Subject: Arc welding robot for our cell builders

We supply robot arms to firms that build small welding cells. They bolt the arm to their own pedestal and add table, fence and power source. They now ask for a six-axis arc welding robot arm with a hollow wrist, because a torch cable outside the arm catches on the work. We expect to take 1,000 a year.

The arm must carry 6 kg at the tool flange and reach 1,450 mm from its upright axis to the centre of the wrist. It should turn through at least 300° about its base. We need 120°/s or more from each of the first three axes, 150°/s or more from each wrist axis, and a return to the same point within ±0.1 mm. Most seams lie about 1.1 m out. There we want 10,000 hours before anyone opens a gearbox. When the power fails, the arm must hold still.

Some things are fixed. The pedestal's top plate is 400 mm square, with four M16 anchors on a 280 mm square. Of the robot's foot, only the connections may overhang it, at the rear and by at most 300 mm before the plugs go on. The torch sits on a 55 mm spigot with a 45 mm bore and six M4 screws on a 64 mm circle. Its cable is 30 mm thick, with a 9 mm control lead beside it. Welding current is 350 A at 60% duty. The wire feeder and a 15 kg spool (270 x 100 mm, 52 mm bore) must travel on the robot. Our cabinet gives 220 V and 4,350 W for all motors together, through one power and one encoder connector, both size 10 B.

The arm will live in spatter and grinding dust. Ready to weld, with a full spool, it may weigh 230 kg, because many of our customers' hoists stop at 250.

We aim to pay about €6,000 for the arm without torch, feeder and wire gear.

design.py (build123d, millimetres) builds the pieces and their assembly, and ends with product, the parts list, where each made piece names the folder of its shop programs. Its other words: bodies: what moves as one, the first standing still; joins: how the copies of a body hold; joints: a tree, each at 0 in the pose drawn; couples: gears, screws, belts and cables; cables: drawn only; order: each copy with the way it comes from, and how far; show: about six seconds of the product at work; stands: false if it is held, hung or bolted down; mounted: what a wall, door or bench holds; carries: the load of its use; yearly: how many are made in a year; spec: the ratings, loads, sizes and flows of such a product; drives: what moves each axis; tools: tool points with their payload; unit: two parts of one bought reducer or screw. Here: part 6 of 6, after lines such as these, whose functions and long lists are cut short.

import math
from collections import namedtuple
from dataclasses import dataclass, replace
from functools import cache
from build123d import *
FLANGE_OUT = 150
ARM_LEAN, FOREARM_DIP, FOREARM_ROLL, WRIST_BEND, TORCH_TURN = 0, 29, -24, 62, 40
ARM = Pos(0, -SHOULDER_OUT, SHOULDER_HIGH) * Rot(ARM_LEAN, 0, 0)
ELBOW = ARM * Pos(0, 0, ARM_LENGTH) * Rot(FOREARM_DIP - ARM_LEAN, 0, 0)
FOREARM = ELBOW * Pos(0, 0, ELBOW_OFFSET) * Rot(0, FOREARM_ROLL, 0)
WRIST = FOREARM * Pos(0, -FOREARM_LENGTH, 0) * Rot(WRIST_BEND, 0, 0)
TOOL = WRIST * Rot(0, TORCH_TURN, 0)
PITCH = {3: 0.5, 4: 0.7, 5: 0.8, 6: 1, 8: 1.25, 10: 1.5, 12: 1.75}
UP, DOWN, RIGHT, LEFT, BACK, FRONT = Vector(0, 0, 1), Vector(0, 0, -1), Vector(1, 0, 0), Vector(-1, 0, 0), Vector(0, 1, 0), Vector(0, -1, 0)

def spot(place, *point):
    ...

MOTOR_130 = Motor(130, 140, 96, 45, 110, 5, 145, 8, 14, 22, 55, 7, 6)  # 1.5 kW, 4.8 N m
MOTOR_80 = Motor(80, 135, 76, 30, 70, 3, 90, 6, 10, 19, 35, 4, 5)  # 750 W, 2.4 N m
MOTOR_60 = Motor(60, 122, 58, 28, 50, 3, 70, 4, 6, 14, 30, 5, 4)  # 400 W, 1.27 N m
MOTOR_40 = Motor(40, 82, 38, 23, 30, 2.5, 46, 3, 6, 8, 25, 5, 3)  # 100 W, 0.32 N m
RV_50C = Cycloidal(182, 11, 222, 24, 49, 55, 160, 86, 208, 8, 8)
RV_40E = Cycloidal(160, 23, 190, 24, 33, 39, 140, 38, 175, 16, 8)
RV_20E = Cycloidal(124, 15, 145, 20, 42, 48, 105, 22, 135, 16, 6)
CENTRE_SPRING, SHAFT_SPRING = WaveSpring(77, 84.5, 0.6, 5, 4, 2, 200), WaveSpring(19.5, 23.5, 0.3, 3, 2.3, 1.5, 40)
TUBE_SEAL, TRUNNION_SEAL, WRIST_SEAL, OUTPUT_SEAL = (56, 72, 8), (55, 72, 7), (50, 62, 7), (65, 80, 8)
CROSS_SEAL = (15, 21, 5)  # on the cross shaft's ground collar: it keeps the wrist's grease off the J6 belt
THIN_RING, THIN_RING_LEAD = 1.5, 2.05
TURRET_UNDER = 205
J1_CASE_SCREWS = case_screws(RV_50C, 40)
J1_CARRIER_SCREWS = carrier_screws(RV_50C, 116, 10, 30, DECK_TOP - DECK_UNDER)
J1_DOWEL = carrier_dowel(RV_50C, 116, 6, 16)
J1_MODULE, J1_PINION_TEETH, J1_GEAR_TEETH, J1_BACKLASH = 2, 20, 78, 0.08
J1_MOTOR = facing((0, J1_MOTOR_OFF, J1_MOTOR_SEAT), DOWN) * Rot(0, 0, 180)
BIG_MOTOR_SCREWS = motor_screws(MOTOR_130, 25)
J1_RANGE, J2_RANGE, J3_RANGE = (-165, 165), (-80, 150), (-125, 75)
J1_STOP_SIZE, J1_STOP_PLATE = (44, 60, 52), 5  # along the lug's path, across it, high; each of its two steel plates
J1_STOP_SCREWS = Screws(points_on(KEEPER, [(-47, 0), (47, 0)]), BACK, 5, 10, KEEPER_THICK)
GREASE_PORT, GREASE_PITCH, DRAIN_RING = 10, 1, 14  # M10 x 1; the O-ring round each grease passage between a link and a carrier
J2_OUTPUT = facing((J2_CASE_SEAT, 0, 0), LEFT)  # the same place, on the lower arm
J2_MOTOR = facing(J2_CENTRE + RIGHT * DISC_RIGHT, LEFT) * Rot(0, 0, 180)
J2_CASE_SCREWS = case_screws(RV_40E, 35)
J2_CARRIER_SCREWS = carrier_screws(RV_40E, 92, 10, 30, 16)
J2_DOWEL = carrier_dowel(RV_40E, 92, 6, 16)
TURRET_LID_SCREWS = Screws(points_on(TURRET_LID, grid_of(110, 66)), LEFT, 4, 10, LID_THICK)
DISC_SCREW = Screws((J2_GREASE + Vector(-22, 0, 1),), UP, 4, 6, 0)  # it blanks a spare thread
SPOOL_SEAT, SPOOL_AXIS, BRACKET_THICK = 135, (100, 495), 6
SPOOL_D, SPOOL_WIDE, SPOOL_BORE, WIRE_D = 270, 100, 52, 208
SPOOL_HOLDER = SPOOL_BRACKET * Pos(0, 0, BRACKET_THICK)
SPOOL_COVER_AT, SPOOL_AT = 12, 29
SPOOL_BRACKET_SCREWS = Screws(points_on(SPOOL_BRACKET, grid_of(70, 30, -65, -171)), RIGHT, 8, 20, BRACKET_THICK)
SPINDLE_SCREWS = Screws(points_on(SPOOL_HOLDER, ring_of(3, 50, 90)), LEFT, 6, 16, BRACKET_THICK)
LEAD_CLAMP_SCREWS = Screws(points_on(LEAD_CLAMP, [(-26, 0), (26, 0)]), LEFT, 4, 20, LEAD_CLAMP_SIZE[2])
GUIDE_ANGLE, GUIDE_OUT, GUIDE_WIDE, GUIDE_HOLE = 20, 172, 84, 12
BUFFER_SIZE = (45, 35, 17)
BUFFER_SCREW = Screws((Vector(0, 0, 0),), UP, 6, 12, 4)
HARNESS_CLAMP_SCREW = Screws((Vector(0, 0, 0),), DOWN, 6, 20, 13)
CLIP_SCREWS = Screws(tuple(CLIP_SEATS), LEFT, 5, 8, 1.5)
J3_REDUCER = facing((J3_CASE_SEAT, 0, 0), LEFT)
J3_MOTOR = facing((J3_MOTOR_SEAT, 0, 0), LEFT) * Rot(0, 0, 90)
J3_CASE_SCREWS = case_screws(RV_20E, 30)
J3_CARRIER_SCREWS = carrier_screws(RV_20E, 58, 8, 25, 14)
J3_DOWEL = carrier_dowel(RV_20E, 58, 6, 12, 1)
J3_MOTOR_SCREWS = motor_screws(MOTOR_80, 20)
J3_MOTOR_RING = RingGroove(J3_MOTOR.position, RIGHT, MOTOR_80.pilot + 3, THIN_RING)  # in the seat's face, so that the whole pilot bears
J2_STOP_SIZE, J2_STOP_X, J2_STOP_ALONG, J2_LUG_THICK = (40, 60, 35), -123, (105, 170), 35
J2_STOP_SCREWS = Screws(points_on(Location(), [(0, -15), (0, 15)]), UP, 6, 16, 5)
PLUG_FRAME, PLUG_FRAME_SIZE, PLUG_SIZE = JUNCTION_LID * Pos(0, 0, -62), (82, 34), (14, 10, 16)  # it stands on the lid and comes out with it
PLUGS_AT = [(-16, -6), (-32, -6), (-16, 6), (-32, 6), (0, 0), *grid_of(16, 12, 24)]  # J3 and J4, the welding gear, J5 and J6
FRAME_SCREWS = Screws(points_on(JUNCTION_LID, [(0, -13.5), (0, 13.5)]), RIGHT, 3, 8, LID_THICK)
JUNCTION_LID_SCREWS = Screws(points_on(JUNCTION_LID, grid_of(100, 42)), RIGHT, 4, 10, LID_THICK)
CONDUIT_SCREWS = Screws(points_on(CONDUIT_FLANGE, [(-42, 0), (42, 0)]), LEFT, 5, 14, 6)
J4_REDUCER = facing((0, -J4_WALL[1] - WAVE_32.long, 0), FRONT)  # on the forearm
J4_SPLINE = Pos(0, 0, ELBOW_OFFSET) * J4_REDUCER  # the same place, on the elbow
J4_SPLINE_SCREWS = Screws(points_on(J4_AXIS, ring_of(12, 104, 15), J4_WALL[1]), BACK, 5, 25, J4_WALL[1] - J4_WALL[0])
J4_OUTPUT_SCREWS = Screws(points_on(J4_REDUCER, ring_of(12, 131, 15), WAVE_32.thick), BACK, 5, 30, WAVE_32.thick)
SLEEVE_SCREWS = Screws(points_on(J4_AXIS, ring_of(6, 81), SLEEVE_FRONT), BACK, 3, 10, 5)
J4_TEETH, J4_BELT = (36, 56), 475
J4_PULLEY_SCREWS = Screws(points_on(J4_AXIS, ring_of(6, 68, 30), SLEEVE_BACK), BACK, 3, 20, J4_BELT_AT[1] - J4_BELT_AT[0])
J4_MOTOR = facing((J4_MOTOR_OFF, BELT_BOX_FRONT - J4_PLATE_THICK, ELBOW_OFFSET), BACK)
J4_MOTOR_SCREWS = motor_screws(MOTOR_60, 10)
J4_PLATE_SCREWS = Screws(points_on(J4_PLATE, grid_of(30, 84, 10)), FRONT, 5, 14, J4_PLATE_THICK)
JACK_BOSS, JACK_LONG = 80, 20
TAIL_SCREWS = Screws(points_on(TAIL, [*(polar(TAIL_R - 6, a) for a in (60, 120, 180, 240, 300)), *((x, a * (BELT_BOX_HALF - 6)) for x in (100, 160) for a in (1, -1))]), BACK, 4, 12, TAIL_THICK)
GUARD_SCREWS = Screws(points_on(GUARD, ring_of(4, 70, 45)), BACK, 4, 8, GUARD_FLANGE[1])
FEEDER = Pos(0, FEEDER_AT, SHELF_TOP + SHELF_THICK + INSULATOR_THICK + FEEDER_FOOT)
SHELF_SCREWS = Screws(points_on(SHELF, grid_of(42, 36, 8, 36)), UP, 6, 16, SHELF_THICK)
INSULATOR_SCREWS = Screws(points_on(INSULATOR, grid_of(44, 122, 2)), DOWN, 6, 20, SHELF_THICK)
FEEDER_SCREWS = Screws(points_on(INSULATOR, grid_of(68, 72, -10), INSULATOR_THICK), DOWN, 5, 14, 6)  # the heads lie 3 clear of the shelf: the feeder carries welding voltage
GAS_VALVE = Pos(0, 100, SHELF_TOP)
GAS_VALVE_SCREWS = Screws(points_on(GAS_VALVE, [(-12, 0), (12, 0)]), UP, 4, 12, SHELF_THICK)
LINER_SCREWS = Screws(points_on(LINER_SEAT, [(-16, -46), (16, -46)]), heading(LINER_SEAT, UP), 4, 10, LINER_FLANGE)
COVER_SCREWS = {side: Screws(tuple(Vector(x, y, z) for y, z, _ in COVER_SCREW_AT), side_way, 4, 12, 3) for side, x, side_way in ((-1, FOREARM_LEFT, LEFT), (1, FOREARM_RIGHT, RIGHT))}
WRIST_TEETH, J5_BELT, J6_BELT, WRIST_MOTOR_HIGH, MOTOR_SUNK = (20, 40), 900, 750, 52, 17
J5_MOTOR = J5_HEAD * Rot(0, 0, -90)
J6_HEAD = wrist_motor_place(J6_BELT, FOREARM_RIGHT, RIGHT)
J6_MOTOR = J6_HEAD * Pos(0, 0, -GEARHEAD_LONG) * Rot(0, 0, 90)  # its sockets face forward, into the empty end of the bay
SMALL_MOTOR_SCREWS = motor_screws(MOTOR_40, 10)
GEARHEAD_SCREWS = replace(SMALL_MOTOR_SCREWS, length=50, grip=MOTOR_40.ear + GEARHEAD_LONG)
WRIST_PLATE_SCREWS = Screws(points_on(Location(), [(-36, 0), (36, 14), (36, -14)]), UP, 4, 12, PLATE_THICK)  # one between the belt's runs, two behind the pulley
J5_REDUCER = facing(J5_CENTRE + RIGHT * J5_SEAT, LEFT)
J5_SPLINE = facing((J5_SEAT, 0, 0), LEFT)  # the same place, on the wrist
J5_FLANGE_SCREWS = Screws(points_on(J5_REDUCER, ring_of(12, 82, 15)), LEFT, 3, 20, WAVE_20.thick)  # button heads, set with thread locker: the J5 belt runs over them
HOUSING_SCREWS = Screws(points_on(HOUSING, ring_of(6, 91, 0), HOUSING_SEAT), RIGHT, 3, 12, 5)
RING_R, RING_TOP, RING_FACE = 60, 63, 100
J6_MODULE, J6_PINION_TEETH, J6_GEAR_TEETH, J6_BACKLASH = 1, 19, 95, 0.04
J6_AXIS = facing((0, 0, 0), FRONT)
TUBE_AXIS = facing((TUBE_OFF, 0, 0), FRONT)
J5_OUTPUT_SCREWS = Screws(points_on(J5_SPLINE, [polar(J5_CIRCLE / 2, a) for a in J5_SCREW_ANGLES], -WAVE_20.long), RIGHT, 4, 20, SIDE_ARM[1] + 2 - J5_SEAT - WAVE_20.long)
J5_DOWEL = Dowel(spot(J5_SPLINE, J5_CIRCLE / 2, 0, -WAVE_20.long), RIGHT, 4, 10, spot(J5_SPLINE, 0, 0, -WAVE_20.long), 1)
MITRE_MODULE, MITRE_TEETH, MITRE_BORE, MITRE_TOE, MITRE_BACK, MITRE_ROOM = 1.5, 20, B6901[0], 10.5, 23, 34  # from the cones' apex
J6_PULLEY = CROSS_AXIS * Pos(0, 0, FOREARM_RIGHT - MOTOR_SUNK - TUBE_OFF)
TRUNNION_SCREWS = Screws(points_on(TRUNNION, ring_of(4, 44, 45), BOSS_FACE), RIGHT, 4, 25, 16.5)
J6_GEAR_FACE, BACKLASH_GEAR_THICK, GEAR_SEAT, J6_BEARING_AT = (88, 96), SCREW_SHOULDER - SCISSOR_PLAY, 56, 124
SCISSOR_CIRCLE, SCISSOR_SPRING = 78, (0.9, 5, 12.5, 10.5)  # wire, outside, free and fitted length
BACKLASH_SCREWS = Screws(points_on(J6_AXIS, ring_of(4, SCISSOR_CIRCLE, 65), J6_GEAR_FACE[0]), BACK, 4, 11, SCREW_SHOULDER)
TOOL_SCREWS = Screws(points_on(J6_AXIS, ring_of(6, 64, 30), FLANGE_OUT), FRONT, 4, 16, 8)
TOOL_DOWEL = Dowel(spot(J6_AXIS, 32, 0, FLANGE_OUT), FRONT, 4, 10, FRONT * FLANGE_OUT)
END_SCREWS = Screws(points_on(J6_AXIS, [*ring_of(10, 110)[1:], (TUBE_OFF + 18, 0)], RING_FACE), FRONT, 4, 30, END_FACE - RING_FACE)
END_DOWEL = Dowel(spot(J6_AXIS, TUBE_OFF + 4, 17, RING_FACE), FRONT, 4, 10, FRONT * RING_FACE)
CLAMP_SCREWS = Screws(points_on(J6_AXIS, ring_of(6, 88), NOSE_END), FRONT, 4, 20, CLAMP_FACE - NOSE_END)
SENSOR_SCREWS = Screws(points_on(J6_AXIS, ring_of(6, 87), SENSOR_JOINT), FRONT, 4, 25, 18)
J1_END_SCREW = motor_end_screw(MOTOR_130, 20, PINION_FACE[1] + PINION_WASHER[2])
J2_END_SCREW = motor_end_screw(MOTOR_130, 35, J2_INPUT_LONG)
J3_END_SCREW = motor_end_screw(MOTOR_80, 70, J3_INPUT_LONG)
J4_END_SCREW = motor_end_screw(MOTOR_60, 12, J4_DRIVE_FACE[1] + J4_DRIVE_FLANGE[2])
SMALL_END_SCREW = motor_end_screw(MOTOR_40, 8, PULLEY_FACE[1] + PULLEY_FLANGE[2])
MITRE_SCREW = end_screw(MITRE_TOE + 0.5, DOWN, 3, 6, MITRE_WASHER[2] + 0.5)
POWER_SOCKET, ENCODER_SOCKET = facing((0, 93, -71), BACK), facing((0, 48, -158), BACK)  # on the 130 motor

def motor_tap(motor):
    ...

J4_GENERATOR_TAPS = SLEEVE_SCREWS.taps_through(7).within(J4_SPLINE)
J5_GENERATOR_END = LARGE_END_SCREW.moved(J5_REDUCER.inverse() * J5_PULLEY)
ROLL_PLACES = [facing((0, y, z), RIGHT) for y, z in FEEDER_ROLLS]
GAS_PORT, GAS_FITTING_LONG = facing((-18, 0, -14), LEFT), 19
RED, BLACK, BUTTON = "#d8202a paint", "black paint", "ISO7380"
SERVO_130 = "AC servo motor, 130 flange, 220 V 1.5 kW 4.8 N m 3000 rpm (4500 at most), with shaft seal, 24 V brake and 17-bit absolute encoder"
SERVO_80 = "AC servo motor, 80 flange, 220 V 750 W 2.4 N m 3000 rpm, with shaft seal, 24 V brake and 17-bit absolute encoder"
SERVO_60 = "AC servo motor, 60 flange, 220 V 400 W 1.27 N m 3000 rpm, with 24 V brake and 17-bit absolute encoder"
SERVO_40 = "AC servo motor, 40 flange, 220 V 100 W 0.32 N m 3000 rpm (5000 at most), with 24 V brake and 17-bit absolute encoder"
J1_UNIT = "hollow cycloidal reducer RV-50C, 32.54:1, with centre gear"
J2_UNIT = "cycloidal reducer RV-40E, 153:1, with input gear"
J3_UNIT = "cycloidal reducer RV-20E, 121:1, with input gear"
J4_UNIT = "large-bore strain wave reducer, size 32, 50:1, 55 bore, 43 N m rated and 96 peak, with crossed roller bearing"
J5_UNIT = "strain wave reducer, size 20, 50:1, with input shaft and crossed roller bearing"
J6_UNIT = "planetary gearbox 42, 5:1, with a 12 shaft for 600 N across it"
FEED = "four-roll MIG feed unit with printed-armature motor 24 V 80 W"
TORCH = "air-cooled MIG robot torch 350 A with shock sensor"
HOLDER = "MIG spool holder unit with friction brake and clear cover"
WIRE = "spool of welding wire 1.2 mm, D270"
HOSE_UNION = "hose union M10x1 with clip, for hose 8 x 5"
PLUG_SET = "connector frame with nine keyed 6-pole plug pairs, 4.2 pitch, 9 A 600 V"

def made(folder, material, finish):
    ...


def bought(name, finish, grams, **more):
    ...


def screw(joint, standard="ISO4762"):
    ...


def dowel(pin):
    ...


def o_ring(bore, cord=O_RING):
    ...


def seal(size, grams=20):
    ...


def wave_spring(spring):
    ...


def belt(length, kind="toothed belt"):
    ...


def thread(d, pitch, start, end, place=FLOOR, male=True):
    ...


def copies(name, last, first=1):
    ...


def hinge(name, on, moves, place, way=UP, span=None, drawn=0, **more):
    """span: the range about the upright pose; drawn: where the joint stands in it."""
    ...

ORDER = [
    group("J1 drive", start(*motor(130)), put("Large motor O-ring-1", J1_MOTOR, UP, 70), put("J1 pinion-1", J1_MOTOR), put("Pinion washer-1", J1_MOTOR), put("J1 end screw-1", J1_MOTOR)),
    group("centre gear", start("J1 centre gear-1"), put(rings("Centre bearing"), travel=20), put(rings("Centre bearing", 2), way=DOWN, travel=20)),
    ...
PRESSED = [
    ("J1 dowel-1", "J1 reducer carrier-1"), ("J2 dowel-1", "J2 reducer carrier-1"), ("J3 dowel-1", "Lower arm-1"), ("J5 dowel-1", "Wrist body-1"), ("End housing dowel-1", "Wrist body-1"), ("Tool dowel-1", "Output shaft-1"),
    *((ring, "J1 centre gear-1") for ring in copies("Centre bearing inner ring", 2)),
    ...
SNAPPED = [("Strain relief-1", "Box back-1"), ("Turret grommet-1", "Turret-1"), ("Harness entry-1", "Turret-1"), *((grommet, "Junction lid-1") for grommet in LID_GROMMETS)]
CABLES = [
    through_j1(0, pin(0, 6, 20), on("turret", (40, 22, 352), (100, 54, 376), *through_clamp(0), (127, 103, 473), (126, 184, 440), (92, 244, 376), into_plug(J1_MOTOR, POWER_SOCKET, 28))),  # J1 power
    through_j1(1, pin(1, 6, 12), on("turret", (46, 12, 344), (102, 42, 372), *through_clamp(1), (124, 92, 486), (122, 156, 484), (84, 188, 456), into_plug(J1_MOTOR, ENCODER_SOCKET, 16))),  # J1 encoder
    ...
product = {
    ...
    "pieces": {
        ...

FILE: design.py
        "J1 case screw": screw(J1_CASE_SCREWS),
        "J1 carrier screw": screw(J1_CARRIER_SCREWS),
        "J1 dowel": dowel(J1_DOWEL),
        "J1 case O-ring": o_ring(RV_50C.spigot),
        "J1 centre gear": bought(J1_UNIT, "steel", 3100),
        "Centre bearing inner ring": bought("ball bearing 6813 C3, 65 x 85 x 10", "steel", 45),
        "Centre bearing outer ring": bought("ball bearing 6813 C3, 65 x 85 x 10", "steel", 85),
        "Centre spring": wave_spring(CENTRE_SPRING),
        "Cable tube seal": seal(TUBE_SEAL),
        "Turret": made("turret", "ductile iron EN-GJS-500-14", RED),
        "Motor 130 case": bought(SERVO_130, BLACK, 3000, threads=[thread(28, 1.5, 0, 12, POWER_SOCKET), thread(16, 1, 0, 12, ENCODER_SOCKET)]),
        "Motor 130 stator": bought(SERVO_130, "copper", 2500),
        "Motor 130 brake": bought(SERVO_130, "steel", 900),
        "Motor 130 encoder": bought(SERVO_130, "green plastic", 100),
        "Motor 130 rotor": bought(SERVO_130, "steel", 1500, threads=motor_tap(MOTOR_130).threads()),
        "Large motor screw": screw(BIG_MOTOR_SCREWS),
        "Large motor O-ring": o_ring(MOTOR_130.pilot),
        "Power plug": bought("angled circular plug, size 20, keyed, 7 poles 23 A", "black paint", 110, threads=[thread(28, 1.5, 0.5, 12.5, male=False)]),
        "Encoder plug": bought("angled circular plug, size 10, keyed, 7 poles", "zinc", 35, threads=[thread(16, 1, 0.5, 12.5, male=False)]),
        "J1 pinion": made("j1_pinion", "case-hardening steel 16MnCr5", "steel"),
        "Pinion washer": made("pinion_washer", "mild steel S235", "blackened steel"),
        "J1 end screw": screw(J1_END_SCREW),
        "Grease plug": bought("screw plug DIN 908 M10x1 with captive seal", "brass", 7, threads=[thread(GREASE_PORT, GREASE_PITCH, 0, -8)]),
        "Blanking screw": screw(DISC_SCREW, BUTTON),
        "Inlet plug": bought("screw plug DIN 906 M10x1, with a sealing taper thread", "blackened steel", 4, threads=[thread(GREASE_PORT, GREASE_PITCH, 0, -8)]),
        "Turret lid": made("turret_lid", "steel DC01", BLACK),
        "Turret lid screw": screw(TURRET_LID_SCREWS),
        "J1 stop": bought("stop buffer {} x {} x {}, cellular polyurethane between two bonded steel plates".format(*J1_STOP_SIZE), "black rubber", 330, material="TPU"),
        "Stop keeper": made("stop_keeper", "mild steel S235", BLACK),
        "J1 stop screw": screw(J1_STOP_SCREWS),
        "J2 stop": bought("polyurethane stop buffer {} x {} x {}, 90 Shore A, on a steel backing plate".format(*J2_STOP_SIZE), "black rubber", 160, material="TPU"),
        "J2 stop screw": screw(J2_STOP_SCREWS),
        "Lead clamp": bought("split cable clamp for four leads, 6 to 9 mm", "black plastic", 14, material="PA6"),
        "Lead clamp screw": screw(LEAD_CLAMP_SCREWS),
        "Turret grommet": bought("slit cable grommet 30 x 36", "black rubber", 14, material="rubber NBR"),
        "Harness entry": bought("slit cable entry grommet 36 with strain relief, three holes", "black rubber", 20, material="rubber NBR"),
        "Spool bracket": made("spool_bracket", "mild steel S235", BLACK),
        "Spool bracket screw": screw(SPOOL_BRACKET_SCREWS),
        "Spool spindle": bought(HOLDER, "zinc steel", 720, threads=SPINDLE_SCREWS.taps_through(SPOOL_COVER_AT).within(SPOOL_HOLDER).threads()),
        "Spindle screw": screw(SPINDLE_SCREWS),
        "Spool cover": bought(HOLDER, "clear", 470, material="PC"),
        "Spool hub": bought(HOLDER, "black plastic", 260, material="PA6", threads=[thread(48, 3, SPOOL_AT + SPOOL_WIDE - 2, SPOOL_AT + SPOOL_WIDE + 10)]),
        "Spool nut": bought("spool retaining nut M48x3", "black plastic", 25, material="PA6", threads=[thread(48, 3, 0, 11, male=False)]),
        "Spool": bought(WIRE, "black plastic", 700, material="PS"),
        "Wire coil": bought(WIRE, "copper", 14000),
        "Wire guide": bought("wire conduit end fitting M12", "black plastic", 45, threads=[thread(GUIDE_HOLE, 1.75, -1, -BRACKET_THICK - 9)]),
        "Wire guide nut": {"bought": "ISO4035 M12"},
        "J2 reducer case": bought(J2_UNIT, "blackened steel", 3400),
        "J2 main bearing": bought(J2_UNIT, "steel", 400),
        "J2 output seal": bought(J2_UNIT, "black rubber", 30, material="rubber NBR"),
        "J2 reducer carrier": bought(J2_UNIT, "blackened steel", 3700, threads=J2_CARRIER_SCREWS.taps.threads()),
        "J2 cycloid disc": bought(J2_UNIT, "steel", 750),
        "J2 case screw": screw(J2_CASE_SCREWS),
        "J2 carrier screw": screw(J2_CARRIER_SCREWS),
        "J2 dowel": dowel(J2_DOWEL),
        "J2 case O-ring": o_ring(RV_40E.spigot),
        "J2 input gear": bought(J2_UNIT, "steel", 370),
        "J2 end screw": screw(J2_END_SCREW),

        "Lower arm": made("lower_arm", "ductile iron EN-GJS-500-14", RED),
        "Drain O-ring": o_ring(DRAIN_RING),
        "Buffer": bought("polyurethane stop buffer {} x {} x {}, on a steel backing plate".format(*BUFFER_SIZE), "black rubber", 50, material="TPU"),
        "Buffer screw": screw(BUFFER_SCREW, BUTTON),
        "Cable clip": bought("P-clip 18 mm", "black plastic", 3, material="PA6"),
        "Clip screw": screw(CLIP_SCREWS),
        "Harness clamp": bought("two-screw pipe clamp 28 to 32, lined, with M6 boss", "blackened steel", 45, threads=HARNESS_CLAMP_SCREW.taps.threads()),
        "Harness clamp screw": screw(HARNESS_CLAMP_SCREW, BUTTON),
        "Arm earth lug": bought("angled ring terminal M6, 2.5 mm2", "copper", 2, material="copper"),
        "J3 reducer case": bought(J3_UNIT, "blackened steel", 1900),
        "J3 main bearing": bought(J3_UNIT, "steel", 200),
        "J3 output seal": bought(J3_UNIT, "black rubber", 30, material="rubber NBR"),
        "J3 reducer carrier": bought(J3_UNIT, "blackened steel", 1900, threads=J3_CARRIER_SCREWS.taps.threads()),
        "J3 cycloid disc": bought(J3_UNIT, "steel", 350),
        "J3 case screw": screw(J3_CASE_SCREWS),
        "J3 carrier screw": screw(J3_CARRIER_SCREWS),
        "J3 dowel": dowel(J3_DOWEL),
        "J3 case O-ring": o_ring(RV_20E.spigot, THIN_RING),
        "J3 input gear": bought(J3_UNIT, "steel", 240),
        "J3 end screw": screw(J3_END_SCREW),
        "Elbow": made("elbow", "aluminium A356", RED),
        "Motor 80 case": bought(SERVO_80, BLACK, 950),
        "Motor 80 stator": bought(SERVO_80, "copper", 1050),
        "Motor 80 brake": bought(SERVO_80, "steel", 450),
        "Motor 80 encoder": bought(SERVO_80, "green plastic", 50),
        "Motor 80 rotor": bought(SERVO_80, "steel", 600, threads=motor_tap(MOTOR_80).threads()),
        "J3 motor screw": screw(J3_MOTOR_SCREWS),
        "J3 motor O-ring": o_ring(J3_MOTOR_RING.bore, THIN_RING),
        "Conduit flange": bought("flanged conduit gland 30 mm with strain relief", "black plastic", 80, material="PA6"),
        "Conduit screw": screw(CONDUIT_SCREWS),
        "Junction lid": made("junction_lid", "steel DC01", RED),
        "Junction lid screw": screw(JUNCTION_LID_SCREWS),
        "Plug frame": bought(PLUG_SET, "grey plastic", 45, material="PA6 V0", threads=FRAME_SCREWS.taps.within(PLUG_FRAME).threads()),
        "Lead plug": bought(PLUG_SET, "white plastic", 3, material="PA6 V0"),
        "Frame screw": screw(FRAME_SCREWS),
        "Motor lead grommet": bought("slit cable entry grommet 32 with strain relief, four holes", "black rubber", 8, material="rubber NBR"),
        "Wrist lead grommet": bought("slit cable entry grommet 32 with strain relief, five holes", "black rubber", 8, material="rubber NBR"),
        "Motor 60 case": bought(SERVO_60, BLACK, 500),
        "Motor 60 stator": bought(SERVO_60, "copper", 560),
        "Motor 60 brake": bought(SERVO_60, "steel", 270),
        "Motor 60 encoder": bought(SERVO_60, "green plastic", 40),
        "Motor 60 rotor": bought(SERVO_60, "steel", 330, threads=motor_tap(MOTOR_60).threads()),
        "J4 motor screw": screw(J4_MOTOR_SCREWS),
        "J4 motor plate": made("j4_motor_plate", "mild steel S235", "blackened steel"),
        "J4 plate screw": screw(J4_PLATE_SCREWS),
        "Jack screw": {"bought": f"ISO4017 M4x{JACK_LONG}"},
        "Jack nut": {"bought": "ISO4032 M4"},
        "J4 motor pulley": made("j4_motor_pulley", "aluminium 6061-T6", "anodised aluminium"),
        "J4 pulley flange": made("j4_pulley_flange", "mild steel S235", "zinc steel"),
        "J4 end screw": screw(J4_END_SCREW),
        "J4 belt": belt(J4_BELT),
        "J4 pulley": made("j4_pulley", "aluminium 6061-T6", "anodised aluminium"),
        "J4 pulley screw": screw(J4_PULLEY_SCREWS),
        "J4 sleeve": made("j4_sleeve", "aluminium 6061-T6", "aluminium"),
        "Sleeve screw": screw(SLEEVE_SCREWS),
        "J4 wave generator": bought(J4_UNIT, "steel", 850, threads=J4_GENERATOR_TAPS.threads()),
        "J4 circular spline": bought(J4_UNIT, "steel", 1450, threads=J4_SPLINE_SCREWS.taps.within(J4_SPLINE).threads()),
        "J4 crossed rollers": bought(J4_UNIT, "steel", 70),
        "J4 spline screw": screw(J4_SPLINE_SCREWS),
        "Tail plate": made("tail_plate", "aluminium 5052-H32", RED),
        "Tail screw": screw(TAIL_SCREWS),
        "Guard tube": made("guard_tube", "acetal (POM)", "black plastic"),
        "Guard screw": screw(GUARD_SCREWS),
        "Feeder shelf": made("feeder_shelf", "mild steel S235", BLACK),
        "Shelf screw": screw(SHELF_SCREWS),
        "Insulator": made("insulator", "phenolic laminate", "#4a3a22 plastic"),
        "Insulator screw": screw(INSULATOR_SCREWS),
        "Feeder screw": screw(FEEDER_SCREWS),
        "Feeder frame": bought(FEED, "aluminium", 1500, threads=FEEDER_SCREWS.taps.within(FEEDER).threads()),
        "Feeder motor": bought(FEED, "aluminium", 2600),
        "Brush cap": bought(FEED, "black plastic", 5),
        "Feed roll": bought(FEED, "steel", 55),
        "Pressure knob": bought(FEED, "black plastic", 30),
        "Feeder outlet": bought(FEED, "brass", 240),
        "Terminal boot": bought(FEED, "black rubber", 10),
        "Feeder inlet": bought(FEED, "black plastic", 10),
        "Gas valve": bought("solenoid gas valve 24 V 5 W, normally closed, with 6 mm push-in outlet", "dark grey paint", 140, threads=[*GAS_VALVE_SCREWS.taps.within(GAS_VALVE).threads(), thread(10, 1, 0, -10, GAS_PORT, False)]),
        "Gas valve screw": screw(GAS_VALVE_SCREWS),
        "Gas fitting": bought(HOSE_UNION, "brass", 40, material="brass C360", threads=[thread(10, 1, 0, -8)]),
        "Hose clip": bought(HOSE_UNION, "zinc steel", 5),
        "J4 flexspline": bought(J4_UNIT, "steel", 1400),
        "J4 output screw": screw(J4_OUTPUT_SCREWS),
        "Forearm": made("forearm", "aluminium A356", RED),
        "Cable liner": made("cable_liner", "acetal (POM)", "black plastic"),
        "Liner screw": screw(LINER_SCREWS, BUTTON),
        "Harness clip": bought("P-clip 13 mm", "black plastic", 2, material="PA6"),
        "Left cover": made("left_cover", "ABS V0", "black plastic"),
        "Right cover": made("right_cover", "ABS V0", "black plastic"),
        "Cover screw": screw(COVER_SCREWS[-1]),
        "Motor 40 case": bought(SERVO_40, BLACK, 200),
        "Motor 40 stator": bought(SERVO_40, "copper", 170),
        "Motor 40 brake": bought(SERVO_40, "steel", 50),
        "Motor 40 encoder": bought(SERVO_40, "green plastic", 20),
        "Motor 40 rotor": bought(SERVO_40, "steel", 90, threads=motor_tap(MOTOR_40).threads()),
        "J5 motor screw": screw(SMALL_MOTOR_SCREWS),
        "J6 motor screw": screw(GEARHEAD_SCREWS),
        "Gearhead case": bought(J6_UNIT, "aluminium", 190),
        "Gearhead carrier": bought(J6_UNIT, "steel", 110, threads=motor_tap(MOTOR_40).threads()),
        "Gearhead sun": bought(J6_UNIT, "steel", 20),
        "Wrist motor plate": made("wrist_motor_plate", "mild steel S235", "zinc steel"),
        "J6 motor plate": made("j6_motor_plate", "mild steel S235", "zinc steel"),
        "Wrist plate screw": screw(WRIST_PLATE_SCREWS),
        "Small pulley": made("small_pulley", "aluminium 6061-T6", "anodised aluminium"),
        "Pulley flange": made("pulley_flange", "mild steel S235", "zinc steel"),
        "Pulley screw": screw(SMALL_END_SCREW, BUTTON),
        "J5 belt": belt(J5_BELT),
        "J6 belt": belt(J6_BELT, "high-torque toothed belt"),
        "Large pulley": made("large_pulley", "aluminium 7075-T6", "anodised aluminium"),
        "J6 drive pulley": made("j6_drive_pulley", "aluminium 6061-T6", "anodised aluminium"),
        "Cross shaft pulley": made("cross_shaft_pulley", "steel C45", "blackened steel"),
        "End washer": made("end_washer", "mild steel S235", "blackened steel"),
        "J5 flexspline": bought(J5_UNIT, "steel", 380),
        "J5 flange screw": screw(J5_FLANGE_SCREWS, BUTTON),
        "J5 wave generator": bought(J5_UNIT, "steel", 210, threads=J5_GENERATOR_END.taps.threads()),
        "Bearing housing": made("bearing_housing", "aluminium 6061-T6", "black anodised"),
        "Housing screw": screw(HOUSING_SCREWS),
        "Trunnion seal": seal(TRUNNION_SEAL),
        "Support bearing inner ring": bought("ball bearing 6811-2RS, 55 x 72 x 9", "steel", 30),
        "Support bearing outer ring": bought("ball bearing 6811-2RS, 55 x 72 x 9", "steel", 53),
        "J5 circular spline": bought(J5_UNIT, "steel", 520, threads=J5_OUTPUT_SCREWS.taps.within(J5_SPLINE).threads()),
        "J5 crossed rollers": bought(J5_UNIT, "steel", 20),
        "J5 output screw": screw(J5_OUTPUT_SCREWS),
        "Wrist body": made("wrist_body", "aluminium A356", RED),
        "J5 dowel": dowel(J5_DOWEL),
        "Trunnion": made("trunnion", "steel C45", "blackened steel"),
        "Trunnion screw": screw(TRUNNION_SCREWS),
        "Cross shaft seal": seal(CROSS_SEAL, 2),
        "Shaft bearing inner ring": bought("ball bearing 6901-2RS C3, 12 x 24 x 6", "steel", 4),
        "Shaft bearing outer ring": bought("ball bearing 6901-2RS C3, 12 x 24 x 6", "steel", 7),
        "Mitre bearing inner ring": bought("ball bearing 6901 C3, open, 12 x 24 x 6", "steel", 4),
        "Mitre bearing outer ring": bought("ball bearing 6901 C3, open, 12 x 24 x 6", "steel", 7),
        "Shaft spring": wave_spring(SHAFT_SPRING),
        "Bearing spacer": made("bearing_spacer", "steel C45", "steel"),
        "Cross shaft": made("cross_shaft", "alloy steel 42CrMo4", "steel"),
        "Pinion shaft": made("pinion_shaft", "case-hardening steel 16MnCr5", "steel"),
        "Mitre gear": bought(f"straight mitre gear, module {MITRE_MODULE}, {MITRE_TEETH} teeth, bore {MITRE_BORE} with keyway, case-hardened", "steel", 33),
        "Mitre shim": bought("shim ring 12 x 15 x 0.3", "steel", 0.2),
        "Mitre washer": made("mitre_washer", "mild steel S235", "blackened steel"),
        "Key": bought("parallel key DIN 6885 B 4 x 4 x 10", "steel", 1.3),
        "Mitre screw": screw(MITRE_SCREW, BUTTON),
        "Tube cap": bought("end cap seal 38 x 7", "black rubber", 8, material="rubber NBR"),
        "Wrist seal": seal(WRIST_SEAL),
        "Output seal": seal(OUTPUT_SEAL),
        "End housing": made("end_housing", "aluminium 6061-T6", "black anodised"),
        "End housing screw": screw(END_SCREWS),
        "End housing dowel": dowel(END_DOWEL),
        "Clamp ring": made("clamp_ring", "aluminium 6061-T6", "black anodised"),
        "Clamp ring screw": screw(CLAMP_SCREWS),
        "J6 bearing inner ring": bought("crossed roller bearing RA6008UU, 60 x 76 x 8", "steel", 35),
        "J6 bearing outer ring": bought("crossed roller bearing RA6008UU, 60 x 76 x 8", "steel", 55),
        "Output shaft": made("output_shaft", "alloy steel 42CrMo4", "blackened steel"),
        "Output gear": made("output_gear", "alloy steel 42CrMo4", "steel"),
        "Backlash gear": made("backlash_gear", "alloy steel 42CrMo4", "steel"),
        "Backlash screw": bought("shoulder screw 5 x 4, M4 x 7", "blackened steel", 2, threads=[thread(4, PITCH[4], -BACKLASH_SCREWS.grip, -BACKLASH_SCREWS.length)]),
        "Scissor spring": bought("compression spring, wire {}, outside {}, free length {}, 15 N/mm".format(*SCISSOR_SPRING), "steel", 0.5, material="spring steel"),
        "Cable bush": bought("flanged cable bush 42 x 45 x 80, barbed", "#c8b98a plastic", 17, material="PA6"),
        "Tool dowel": dowel(TOOL_DOWEL),
        "Sensor adapter": bought("insulated shock sensor adapter, 55 spigot, 6 x M4", "aluminium", 260, threads=SENSOR_SCREWS.taps.within(J6_AXIS).threads()),
        "Tool screw": screw(TOOL_SCREWS),
        "Sensor body": bought(TORCH, "aluminium", 650),
        "Sensor screw": screw(SENSOR_SCREWS),
        "Sensor boot": bought(TORCH, "black rubber", 30),
        "Neck holder": bought(TORCH, "stainless steel", 120),
        "Neck nut": bought(TORCH, "brass", 50),
        "Torch neck": bought(TORCH, "black plastic", 190),
        "Nozzle seat": bought(TORCH, "brass", 25),
        "Nozzle": bought(TORCH, "chrome", 45),
        "Contact tip": bought(TORCH, "copper", 40),
    },
    "bodies": {
        "base": ["Base-1", "Cable tube-1", *copies("Cable tube screw", 4), "Cable tube O-ring-1", "Deck O-ring-1", "Tube bush-1", "Inlet O-ring-1", "Inlet plug-1", "Strain relief-1", "Box back-1", "Connector box-1", *copies("Box screw", 4),
            *copies("Clinch nut", 12), "Connector panel-1", *copies("Panel screw", 4), "Power socket-1", "Encoder socket-1", *copies("Socket screw", 8), "Welding inlet-1",
            "Welding inlet nut-1", "Gas inlet-1", "Gas inlet nut-1", "Inlet clip-1", *copies("Earth lug", 2), *copies("Earth screw", 2), "Earth nut-1", "Battery board-1", *copies("Board spacer", 4),
            *copies("Board screw", 4), *copies("Spacer screw", 4), "Battery pack-1", *copies("Battery screw", 2), "J1 reducer carrier-1", *copies("J1 cycloid disc", 2),
            *copies("J1 carrier screw", 9), "J1 dowel-1", "Centre bearing outer ring-2", "J1 stop-1", "Stop keeper-1", *copies("J1 stop screw", 2), "Box lid-1", "Battery hatch-1", *copies("Box lid screw", 8)],
        "turret": ["J1 reducer case-1", *copies("J1 main bearing", 2), "J1 output seal-1", *copies("J1 case screw", 8), "J1 case O-ring-1", "Centre bearing outer ring-1",
            "Cable tube seal-1", "Turret-1", *copies("Motor 130 case", 2), *copies("Motor 130 stator", 2), *copies("Motor 130 brake", 2), *copies("Motor 130 encoder", 2),
            *copies("Large motor screw", 8), *copies("Large motor O-ring", 2), *copies("Power plug", 2), *copies("Encoder plug", 2), *copies("Grease plug", 2), "Blanking screw-1", "Turret lid-1",
            "Centre spring-1", *copies("J2 stop", 2), *copies("J2 stop screw", 4), "Cable clip-1", "Clip screw-1",
            *copies("Turret lid screw", 4), "Lead clamp-1", *copies("Lead clamp screw", 2), "Turret grommet-1", "Harness entry-1", "Spool bracket-1",
            *copies("Spool bracket screw", 4), "Spool spindle-1", *copies("Spindle screw", 3), "Spool cover-1", "Wire guide-1", "Wire guide nut-1", "J2 reducer case-1",
            *copies("J2 main bearing", 2), "J2 output seal-1", *copies("J2 case screw", 16), "J2 case O-ring-1"],
        "J1 centre gear": ["J1 centre gear-1", *copies("Centre bearing inner ring", 2)],
        "J1 rotor": ["Motor 130 rotor-1", "J1 pinion-1", "Pinion washer-1", "J1 end screw-1"],
        "J2 rotor": ["Motor 130 rotor-2", "J2 input gear-1", "J2 end screw-1"],
        "spool": ["Spool hub-1", "Spool nut-1", "Spool-1", "Wire coil-1"],
        "lower arm": ["J2 reducer carrier-1", *copies("J2 cycloid disc", 2), *copies("J2 carrier screw", 9), "J2 dowel-1", "Lower arm-1", *copies("Grease plug", 4, 3),
            *copies("Drain O-ring", 2), *copies("Buffer", 2), *copies("Buffer screw", 2), *copies("Cable clip", 4, 2), *copies("Clip screw", 4, 2), "Arm earth lug-1", "Earth screw-3", "J3 reducer carrier-1",
            *copies("J3 cycloid disc", 2), *copies("J3 carrier screw", 9), "J3 dowel-1", *copies("Harness clamp", 2), *copies("Harness clamp screw", 2)],
        "elbow": ["J3 reducer case-1", *copies("J3 main bearing", 2), "J3 output seal-1", *copies("J3 case screw", 16), "J3 case O-ring-1", "Elbow-1", "Motor 80 case-1",
            "Motor 80 stator-1", "Motor 80 brake-1", "Motor 80 encoder-1", *copies("J3 motor screw", 4), "J3 motor O-ring-1", "Grease plug-5", "Conduit flange-1",
            *copies("Conduit screw", 2), "Junction lid-1", *copies("Junction lid screw", 4), "Plug frame-1", *copies("Lead plug", len(PLUGS_AT)), *copies("Frame screw", 2),
            "Motor lead grommet-1", "Wrist lead grommet-1", "Motor 60 case-1", "Motor 60 stator-1",
            "Motor 60 brake-1", "Motor 60 encoder-1", *copies("J4 motor screw", 4), "J4 motor plate-1", *copies("J4 plate screw", 4), "Jack screw-1", "Jack nut-1", "J4 belt-1",
            "J4 circular spline-1", "J4 crossed rollers-1", *copies("J4 spline screw", 12), "Tail plate-1", *copies("Tail screw", 9), "Guard tube-1", *copies("Guard screw", 4),
            "Feeder shelf-1", *copies("Shelf screw", 4), "Insulator-1", *copies("Insulator screw", 4), *copies("Feeder screw", 4), "Feeder frame-1", "Feeder motor-1",
            *copies("Brush cap", 2), *copies("Pressure knob", 2), "Feeder outlet-1", "Terminal boot-1", "Feeder inlet-1", "Gas valve-1", *copies("Gas valve screw", 2), "Gas fitting-1", "Hose clip-1"],
        "J3 rotor": ["J3 input gear-1", "J3 end screw-1", "Motor 80 rotor-1"],
        "J4 rotor": ["Motor 60 rotor-1", "J4 motor pulley-1", "J4 pulley flange-1", "J4 end screw-1"],
        "J4 input": ["J4 pulley-1", *copies("J4 pulley screw", 6), "J4 sleeve-1", *copies("Sleeve screw", 6), "J4 wave generator-1"],
        "feed roll 1": ["Feed roll-1"],
        "feed roll 2": ["Feed roll-2"],
        "feed roll 3": ["Feed roll-3"],
        "feed roll 4": ["Feed roll-4"],
        "forearm": ["J4 flexspline-1", *copies("J4 output screw", 12), "Forearm-1", "Harness clip-1", "Clip screw-5", "Left cover-1", "Right cover-1", *copies("Cover screw", 16), *copies("Motor 40 case", 2),
            *copies("Motor 40 stator", 2), *copies("Motor 40 brake", 2), *copies("Motor 40 encoder", 2), *copies("J5 motor screw", 4), *copies("J6 motor screw", 4), "Gearhead case-1",
            "Cable liner-1", *copies("Liner screw", 2), "Wrist motor plate-1", "J6 motor plate-1", "Jack screw-2", "Jack nut-2", *copies("Wrist plate screw", 6), "J5 belt-1", "J6 belt-1", "J5 flexspline-1", *copies("J5 flange screw", 12), "Bearing housing-1",
            *copies("Housing screw", 6), "Trunnion seal-1", "Support bearing outer ring-1"],
        "J5 rotor": ["Motor 40 rotor-1", "Small pulley-1", "Pulley flange-1", "Pulley screw-1"],
        "J6 rotor": ["Motor 40 rotor-2", "Gearhead sun-1"],
        "J6 drive": ["Gearhead carrier-1", "J6 drive pulley-1", "Pulley flange-2", "Pulley screw-2"],
        "J5 input": ["Large pulley-1", "End washer-1", "Pulley screw-3", "J5 wave generator-1"],
        "cross shaft": ["Cross shaft pulley-1", "End washer-2", "Mitre washer-1", "Pulley screw-4", "Shaft bearing inner ring-1", "Mitre bearing inner ring-3", "Cross shaft-1", "Mitre gear-1", "Mitre shim-1", "Key-1", "Key-3",
            "Mitre screw-1"],
        "wrist": ["Support bearing inner ring-1", "J5 circular spline-1", "J5 crossed rollers-1", *copies("J5 output screw", 8), "Wrist body-1", "J5 dowel-1", "Grease plug-6", "Trunnion-1", *copies("Trunnion screw", 4),
            "Cross shaft seal-1", "Shaft bearing outer ring-1", *copies("Mitre bearing outer ring", 3), *copies("Shaft spring", 2), "Inlet plug-2", "Output seal-1", "Tube cap-1", "Wrist seal-1", "End housing-1", *copies("End housing screw", 10), "End housing dowel-1", "Clamp ring-1",
            *copies("Clamp ring screw", 6), "J6 bearing outer ring-1"],
        "pinion shaft": [*copies("Mitre bearing inner ring", 2), "Bearing spacer-1", "Pinion shaft-1", "Mitre gear-2", "Mitre shim-2", "Key-2", "Mitre washer-2", "Mitre screw-2"],
        "flange": ["J6 bearing inner ring-1", "Output shaft-1", "Output gear-1", "Backlash gear-1", *copies("Backlash screw", 4), *copies("Scissor spring", 4), "Cable bush-1", "Tool dowel-1", "Sensor adapter-1",
            *copies("Tool screw", 6), "Sensor body-1", *copies("Sensor screw", 6), "Sensor boot-1", "Neck holder-1", "Neck nut-1", "Torch neck-1", "Nozzle seat-1", "Nozzle-1", "Contact tip-1"],
    },
    "joins": [*([a, b, "press"] for a, b in PRESSED), *([a, b, "snap"] for a, b in SNAPPED), ["Box back-1", "Connector box-1", "weld"]],
    "joints": [
        hinge("J1", "base", "turret", Pos(0, 0, TURRET_UNDER), UP, J1_RANGE),
        hinge("J2", "turret", "lower arm", ARM * J2_OUTPUT, DOWN, J2_RANGE, ARM_LEAN),
        hinge("J3", "lower arm", "elbow", ELBOW * J3_REDUCER, DOWN, J3_RANGE, FOREARM_DIP - ARM_LEAN),
        hinge("J4", "elbow", "forearm", FOREARM * J4_REDUCER, DOWN, (-150, 150), FOREARM_ROLL),
        hinge("J5", "forearm", "wrist", WRIST, RIGHT, (-120, 120), WRIST_BEND),
        hinge("J6", "wrist", "flange", WRIST * Pos(0, -J6_BEARING_AT, 0), BACK, (-360, 360), TORCH_TURN),
        hinge("J1 centre gear", "turret", "J1 centre gear", Pos(0, 0, TURRET_UNDER)),
        hinge("J1 rotor", "turret", "J1 rotor", J1_MOTOR, DOWN),
        hinge("J2 rotor", "turret", "J2 rotor", J2_MOTOR, DOWN),
        hinge("J3 rotor", "elbow", "J3 rotor", ELBOW * J3_MOTOR, DOWN),
        hinge("J4 input", "elbow", "J4 input", ELBOW * J4_SPLINE, DOWN),
        hinge("J4 rotor", "elbow", "J4 rotor", ELBOW * J4_MOTOR),
        hinge("J5 input", "forearm", "J5 input", FOREARM * J5_REDUCER, DOWN),
        hinge("J5 rotor", "forearm", "J5 rotor", FOREARM * J5_MOTOR, DOWN),
        hinge("pinion shaft", "wrist", "pinion shaft", WRIST * TUBE_AXIS * Pos(0, 0, RING_TOP), DOWN),
        hinge("cross shaft", "wrist", "cross shaft", WRIST * J6_PULLEY),
        hinge("J6 drive", "forearm", "J6 drive", FOREARM * J6_HEAD),
        hinge("J6 rotor", "forearm", "J6 rotor", FOREARM * J6_MOTOR),
        hinge("spool", "turret", "spool", SPOOL_HOLDER * Pos(0, 0, SPOOL_AT), holds_by=["Spool spindle-1", "Spool hub-1"]),
        *(hinge(f"feed roll {k + 1}", "elbow", f"feed roll {k + 1}", ELBOW * FEEDER * place, DOWN if place.position.Z > 0 else UP) for k, place in enumerate(ROLL_PLACES)),
    ],
    "couples": [
        {"follows": "J1 centre gear", "drive": "J1", "ratio": -32.54, "between": ["J1 centre gear-1", "J1 reducer carrier-1"], "unit": True},
        {"follows": "J1 rotor", "drive": "J1 centre gear", "ratio": -J1_GEAR_TEETH / J1_PINION_TEETH, "between": ["J1 pinion-1", "J1 centre gear-1"]},
        {"follows": "J2 rotor", "drive": "J2", "ratio": 153, "between": ["J2 input gear-1", "J2 reducer carrier-1"], "unit": True},
        {"follows": "J3 rotor", "drive": "J3", "ratio": -121, "between": ["J3 input gear-1", "J3 reducer carrier-1"], "unit": True},
        {"follows": "J4 input", "drive": "J4", "ratio": -50, "between": ["J4 wave generator-1", "J4 flexspline-1"], "unit": True},
        {"follows": "J4 rotor", "drive": "J4 input", "between": ["J4 motor pulley-1", "J4 pulley-1"], "belt": "J4 belt-1"},
        {"follows": "J5 input", "drive": "J5", "ratio": 51, "between": ["J5 wave generator-1", "J5 circular spline-1"], "unit": True},
        {"follows": "J5 rotor", "drive": "J5 input", "between": ["Small pulley-1", "Large pulley-1"], "belt": "J5 belt-1"},
        {"follows": "pinion shaft", "drive": "J6", "ratio": -J6_GEAR_TEETH / J6_PINION_TEETH, "between": ["Pinion shaft-1", "Output gear-1"]},
        {"follows": "cross shaft", "drive": "pinion shaft", "ratio": 1, "between": ["Mitre gear-1", "Mitre gear-2"]},
        # J5 carries the cross shaft round with it, so this belt also turns by J5's angle and the controller makes up for it; the couple leaves that out
        {"follows": "J6 drive", "drive": "cross shaft", "between": ["J6 drive pulley-1", "Cross shaft pulley-1"], "belt": "J6 belt-1"},
        {"follows": "J6 rotor", "drive": "J6 drive", "ratio": 5, "between": ["Gearhead sun-1", "Gearhead carrier-1"], "unit": True},
    ],
    # Each rating is the lesser of the reducer's and of the motor's through the gearing, less losses. At J2 and J3 it is the reducer's: the mean torque for 6,000 hours at 15 rpm.
    # Welding 1.1 m out, these two carry 245 and 120 N m, and turn far more slowly. Stretched out level with the torch and 6 kg more they carry 500 and 177, over those ratings,
    # so the controller watches the mean torque of each cycle. Reaching full speed from there in 0.4 s takes about 775 and 255 N m: the peaks leave a margin of 1.3 and 1.6.
    "drives": [
        {"joint": "J1", "by": ["Motor 130 case-1", "Motor 130 rotor-1"], "rated": 485, "peak": 1225, "speed": 145, "brake": True},
        {"joint": "J2", "by": ["Motor 130 case-2", "Motor 130 rotor-2"], "rated": 412, "peak": 1029, "speed": 133, "brake": True},
        {"joint": "J3", "by": ["Motor 80 case-1", "Motor 80 rotor-1"], "rated": 167, "peak": 412, "speed": 145, "brake": True},
        {"joint": "J4", "by": ["Motor 60 case-1", "Motor 60 rotor-1"], "rated": 43, "peak": 96, "speed": 217, "brake": True},
        {"joint": "J5", "by": ["Motor 40 case-1", "Motor 40 rotor-1"], "rated": 22, "peak": 56, "speed": 172, "brake": True},
        {"joint": "J6", "by": ["Motor 40 case-2", "Motor 40 rotor-2"], "rated": 12, "peak": 36, "speed": 500, "brake": True, "with": "J5"},
    ],
    "tools": [{"on": "Output shaft-1", "at": list(spot(TOOL, 0, -FLANGE_OUT, 0)), "payload_kg": 6}],
    "carries": [{"on": ["Insulator-1"], "newtons": 150}, {"on": ["Spool spindle-1"], "newtons": 200}, {"on": ["Output shaft-1"], "newtons": 60}],  # feeder seat, spool seat, tool flange
    "cables": CABLES,
    "order": ORDER,
    "show": [
        {"move": {"J2": -15, "J3": -30, "J4": 24, "J5": 25, "J6": -40}, "seconds": 1},
        {"move": {"J1": -40, "J2": 25, "J3": -30, "J4": -30, "J5": 0, "J6": -200}, "seconds": 1.2},
        {"move": {"J1": 40, "J2": 25, "J3": -30, "J4": 70, "J5": 0, "J6": 170, "spool": 200, **{f"feed roll {k + 1}": 200 * WIRE_D / 30 for k in range(4)}}, "seconds": 2.6, "steady": True},
        {"move": {"J1": 0, "J2": 0, "J3": 0, "J4": 0, "J5": 0, "J6": 0}, "seconds": 1.4},
    ],
    "stands": False,
    "mounted": ["Base-1"],
    "spec": {"grams": 194000, "volts": 220, "watts": 4350},
}
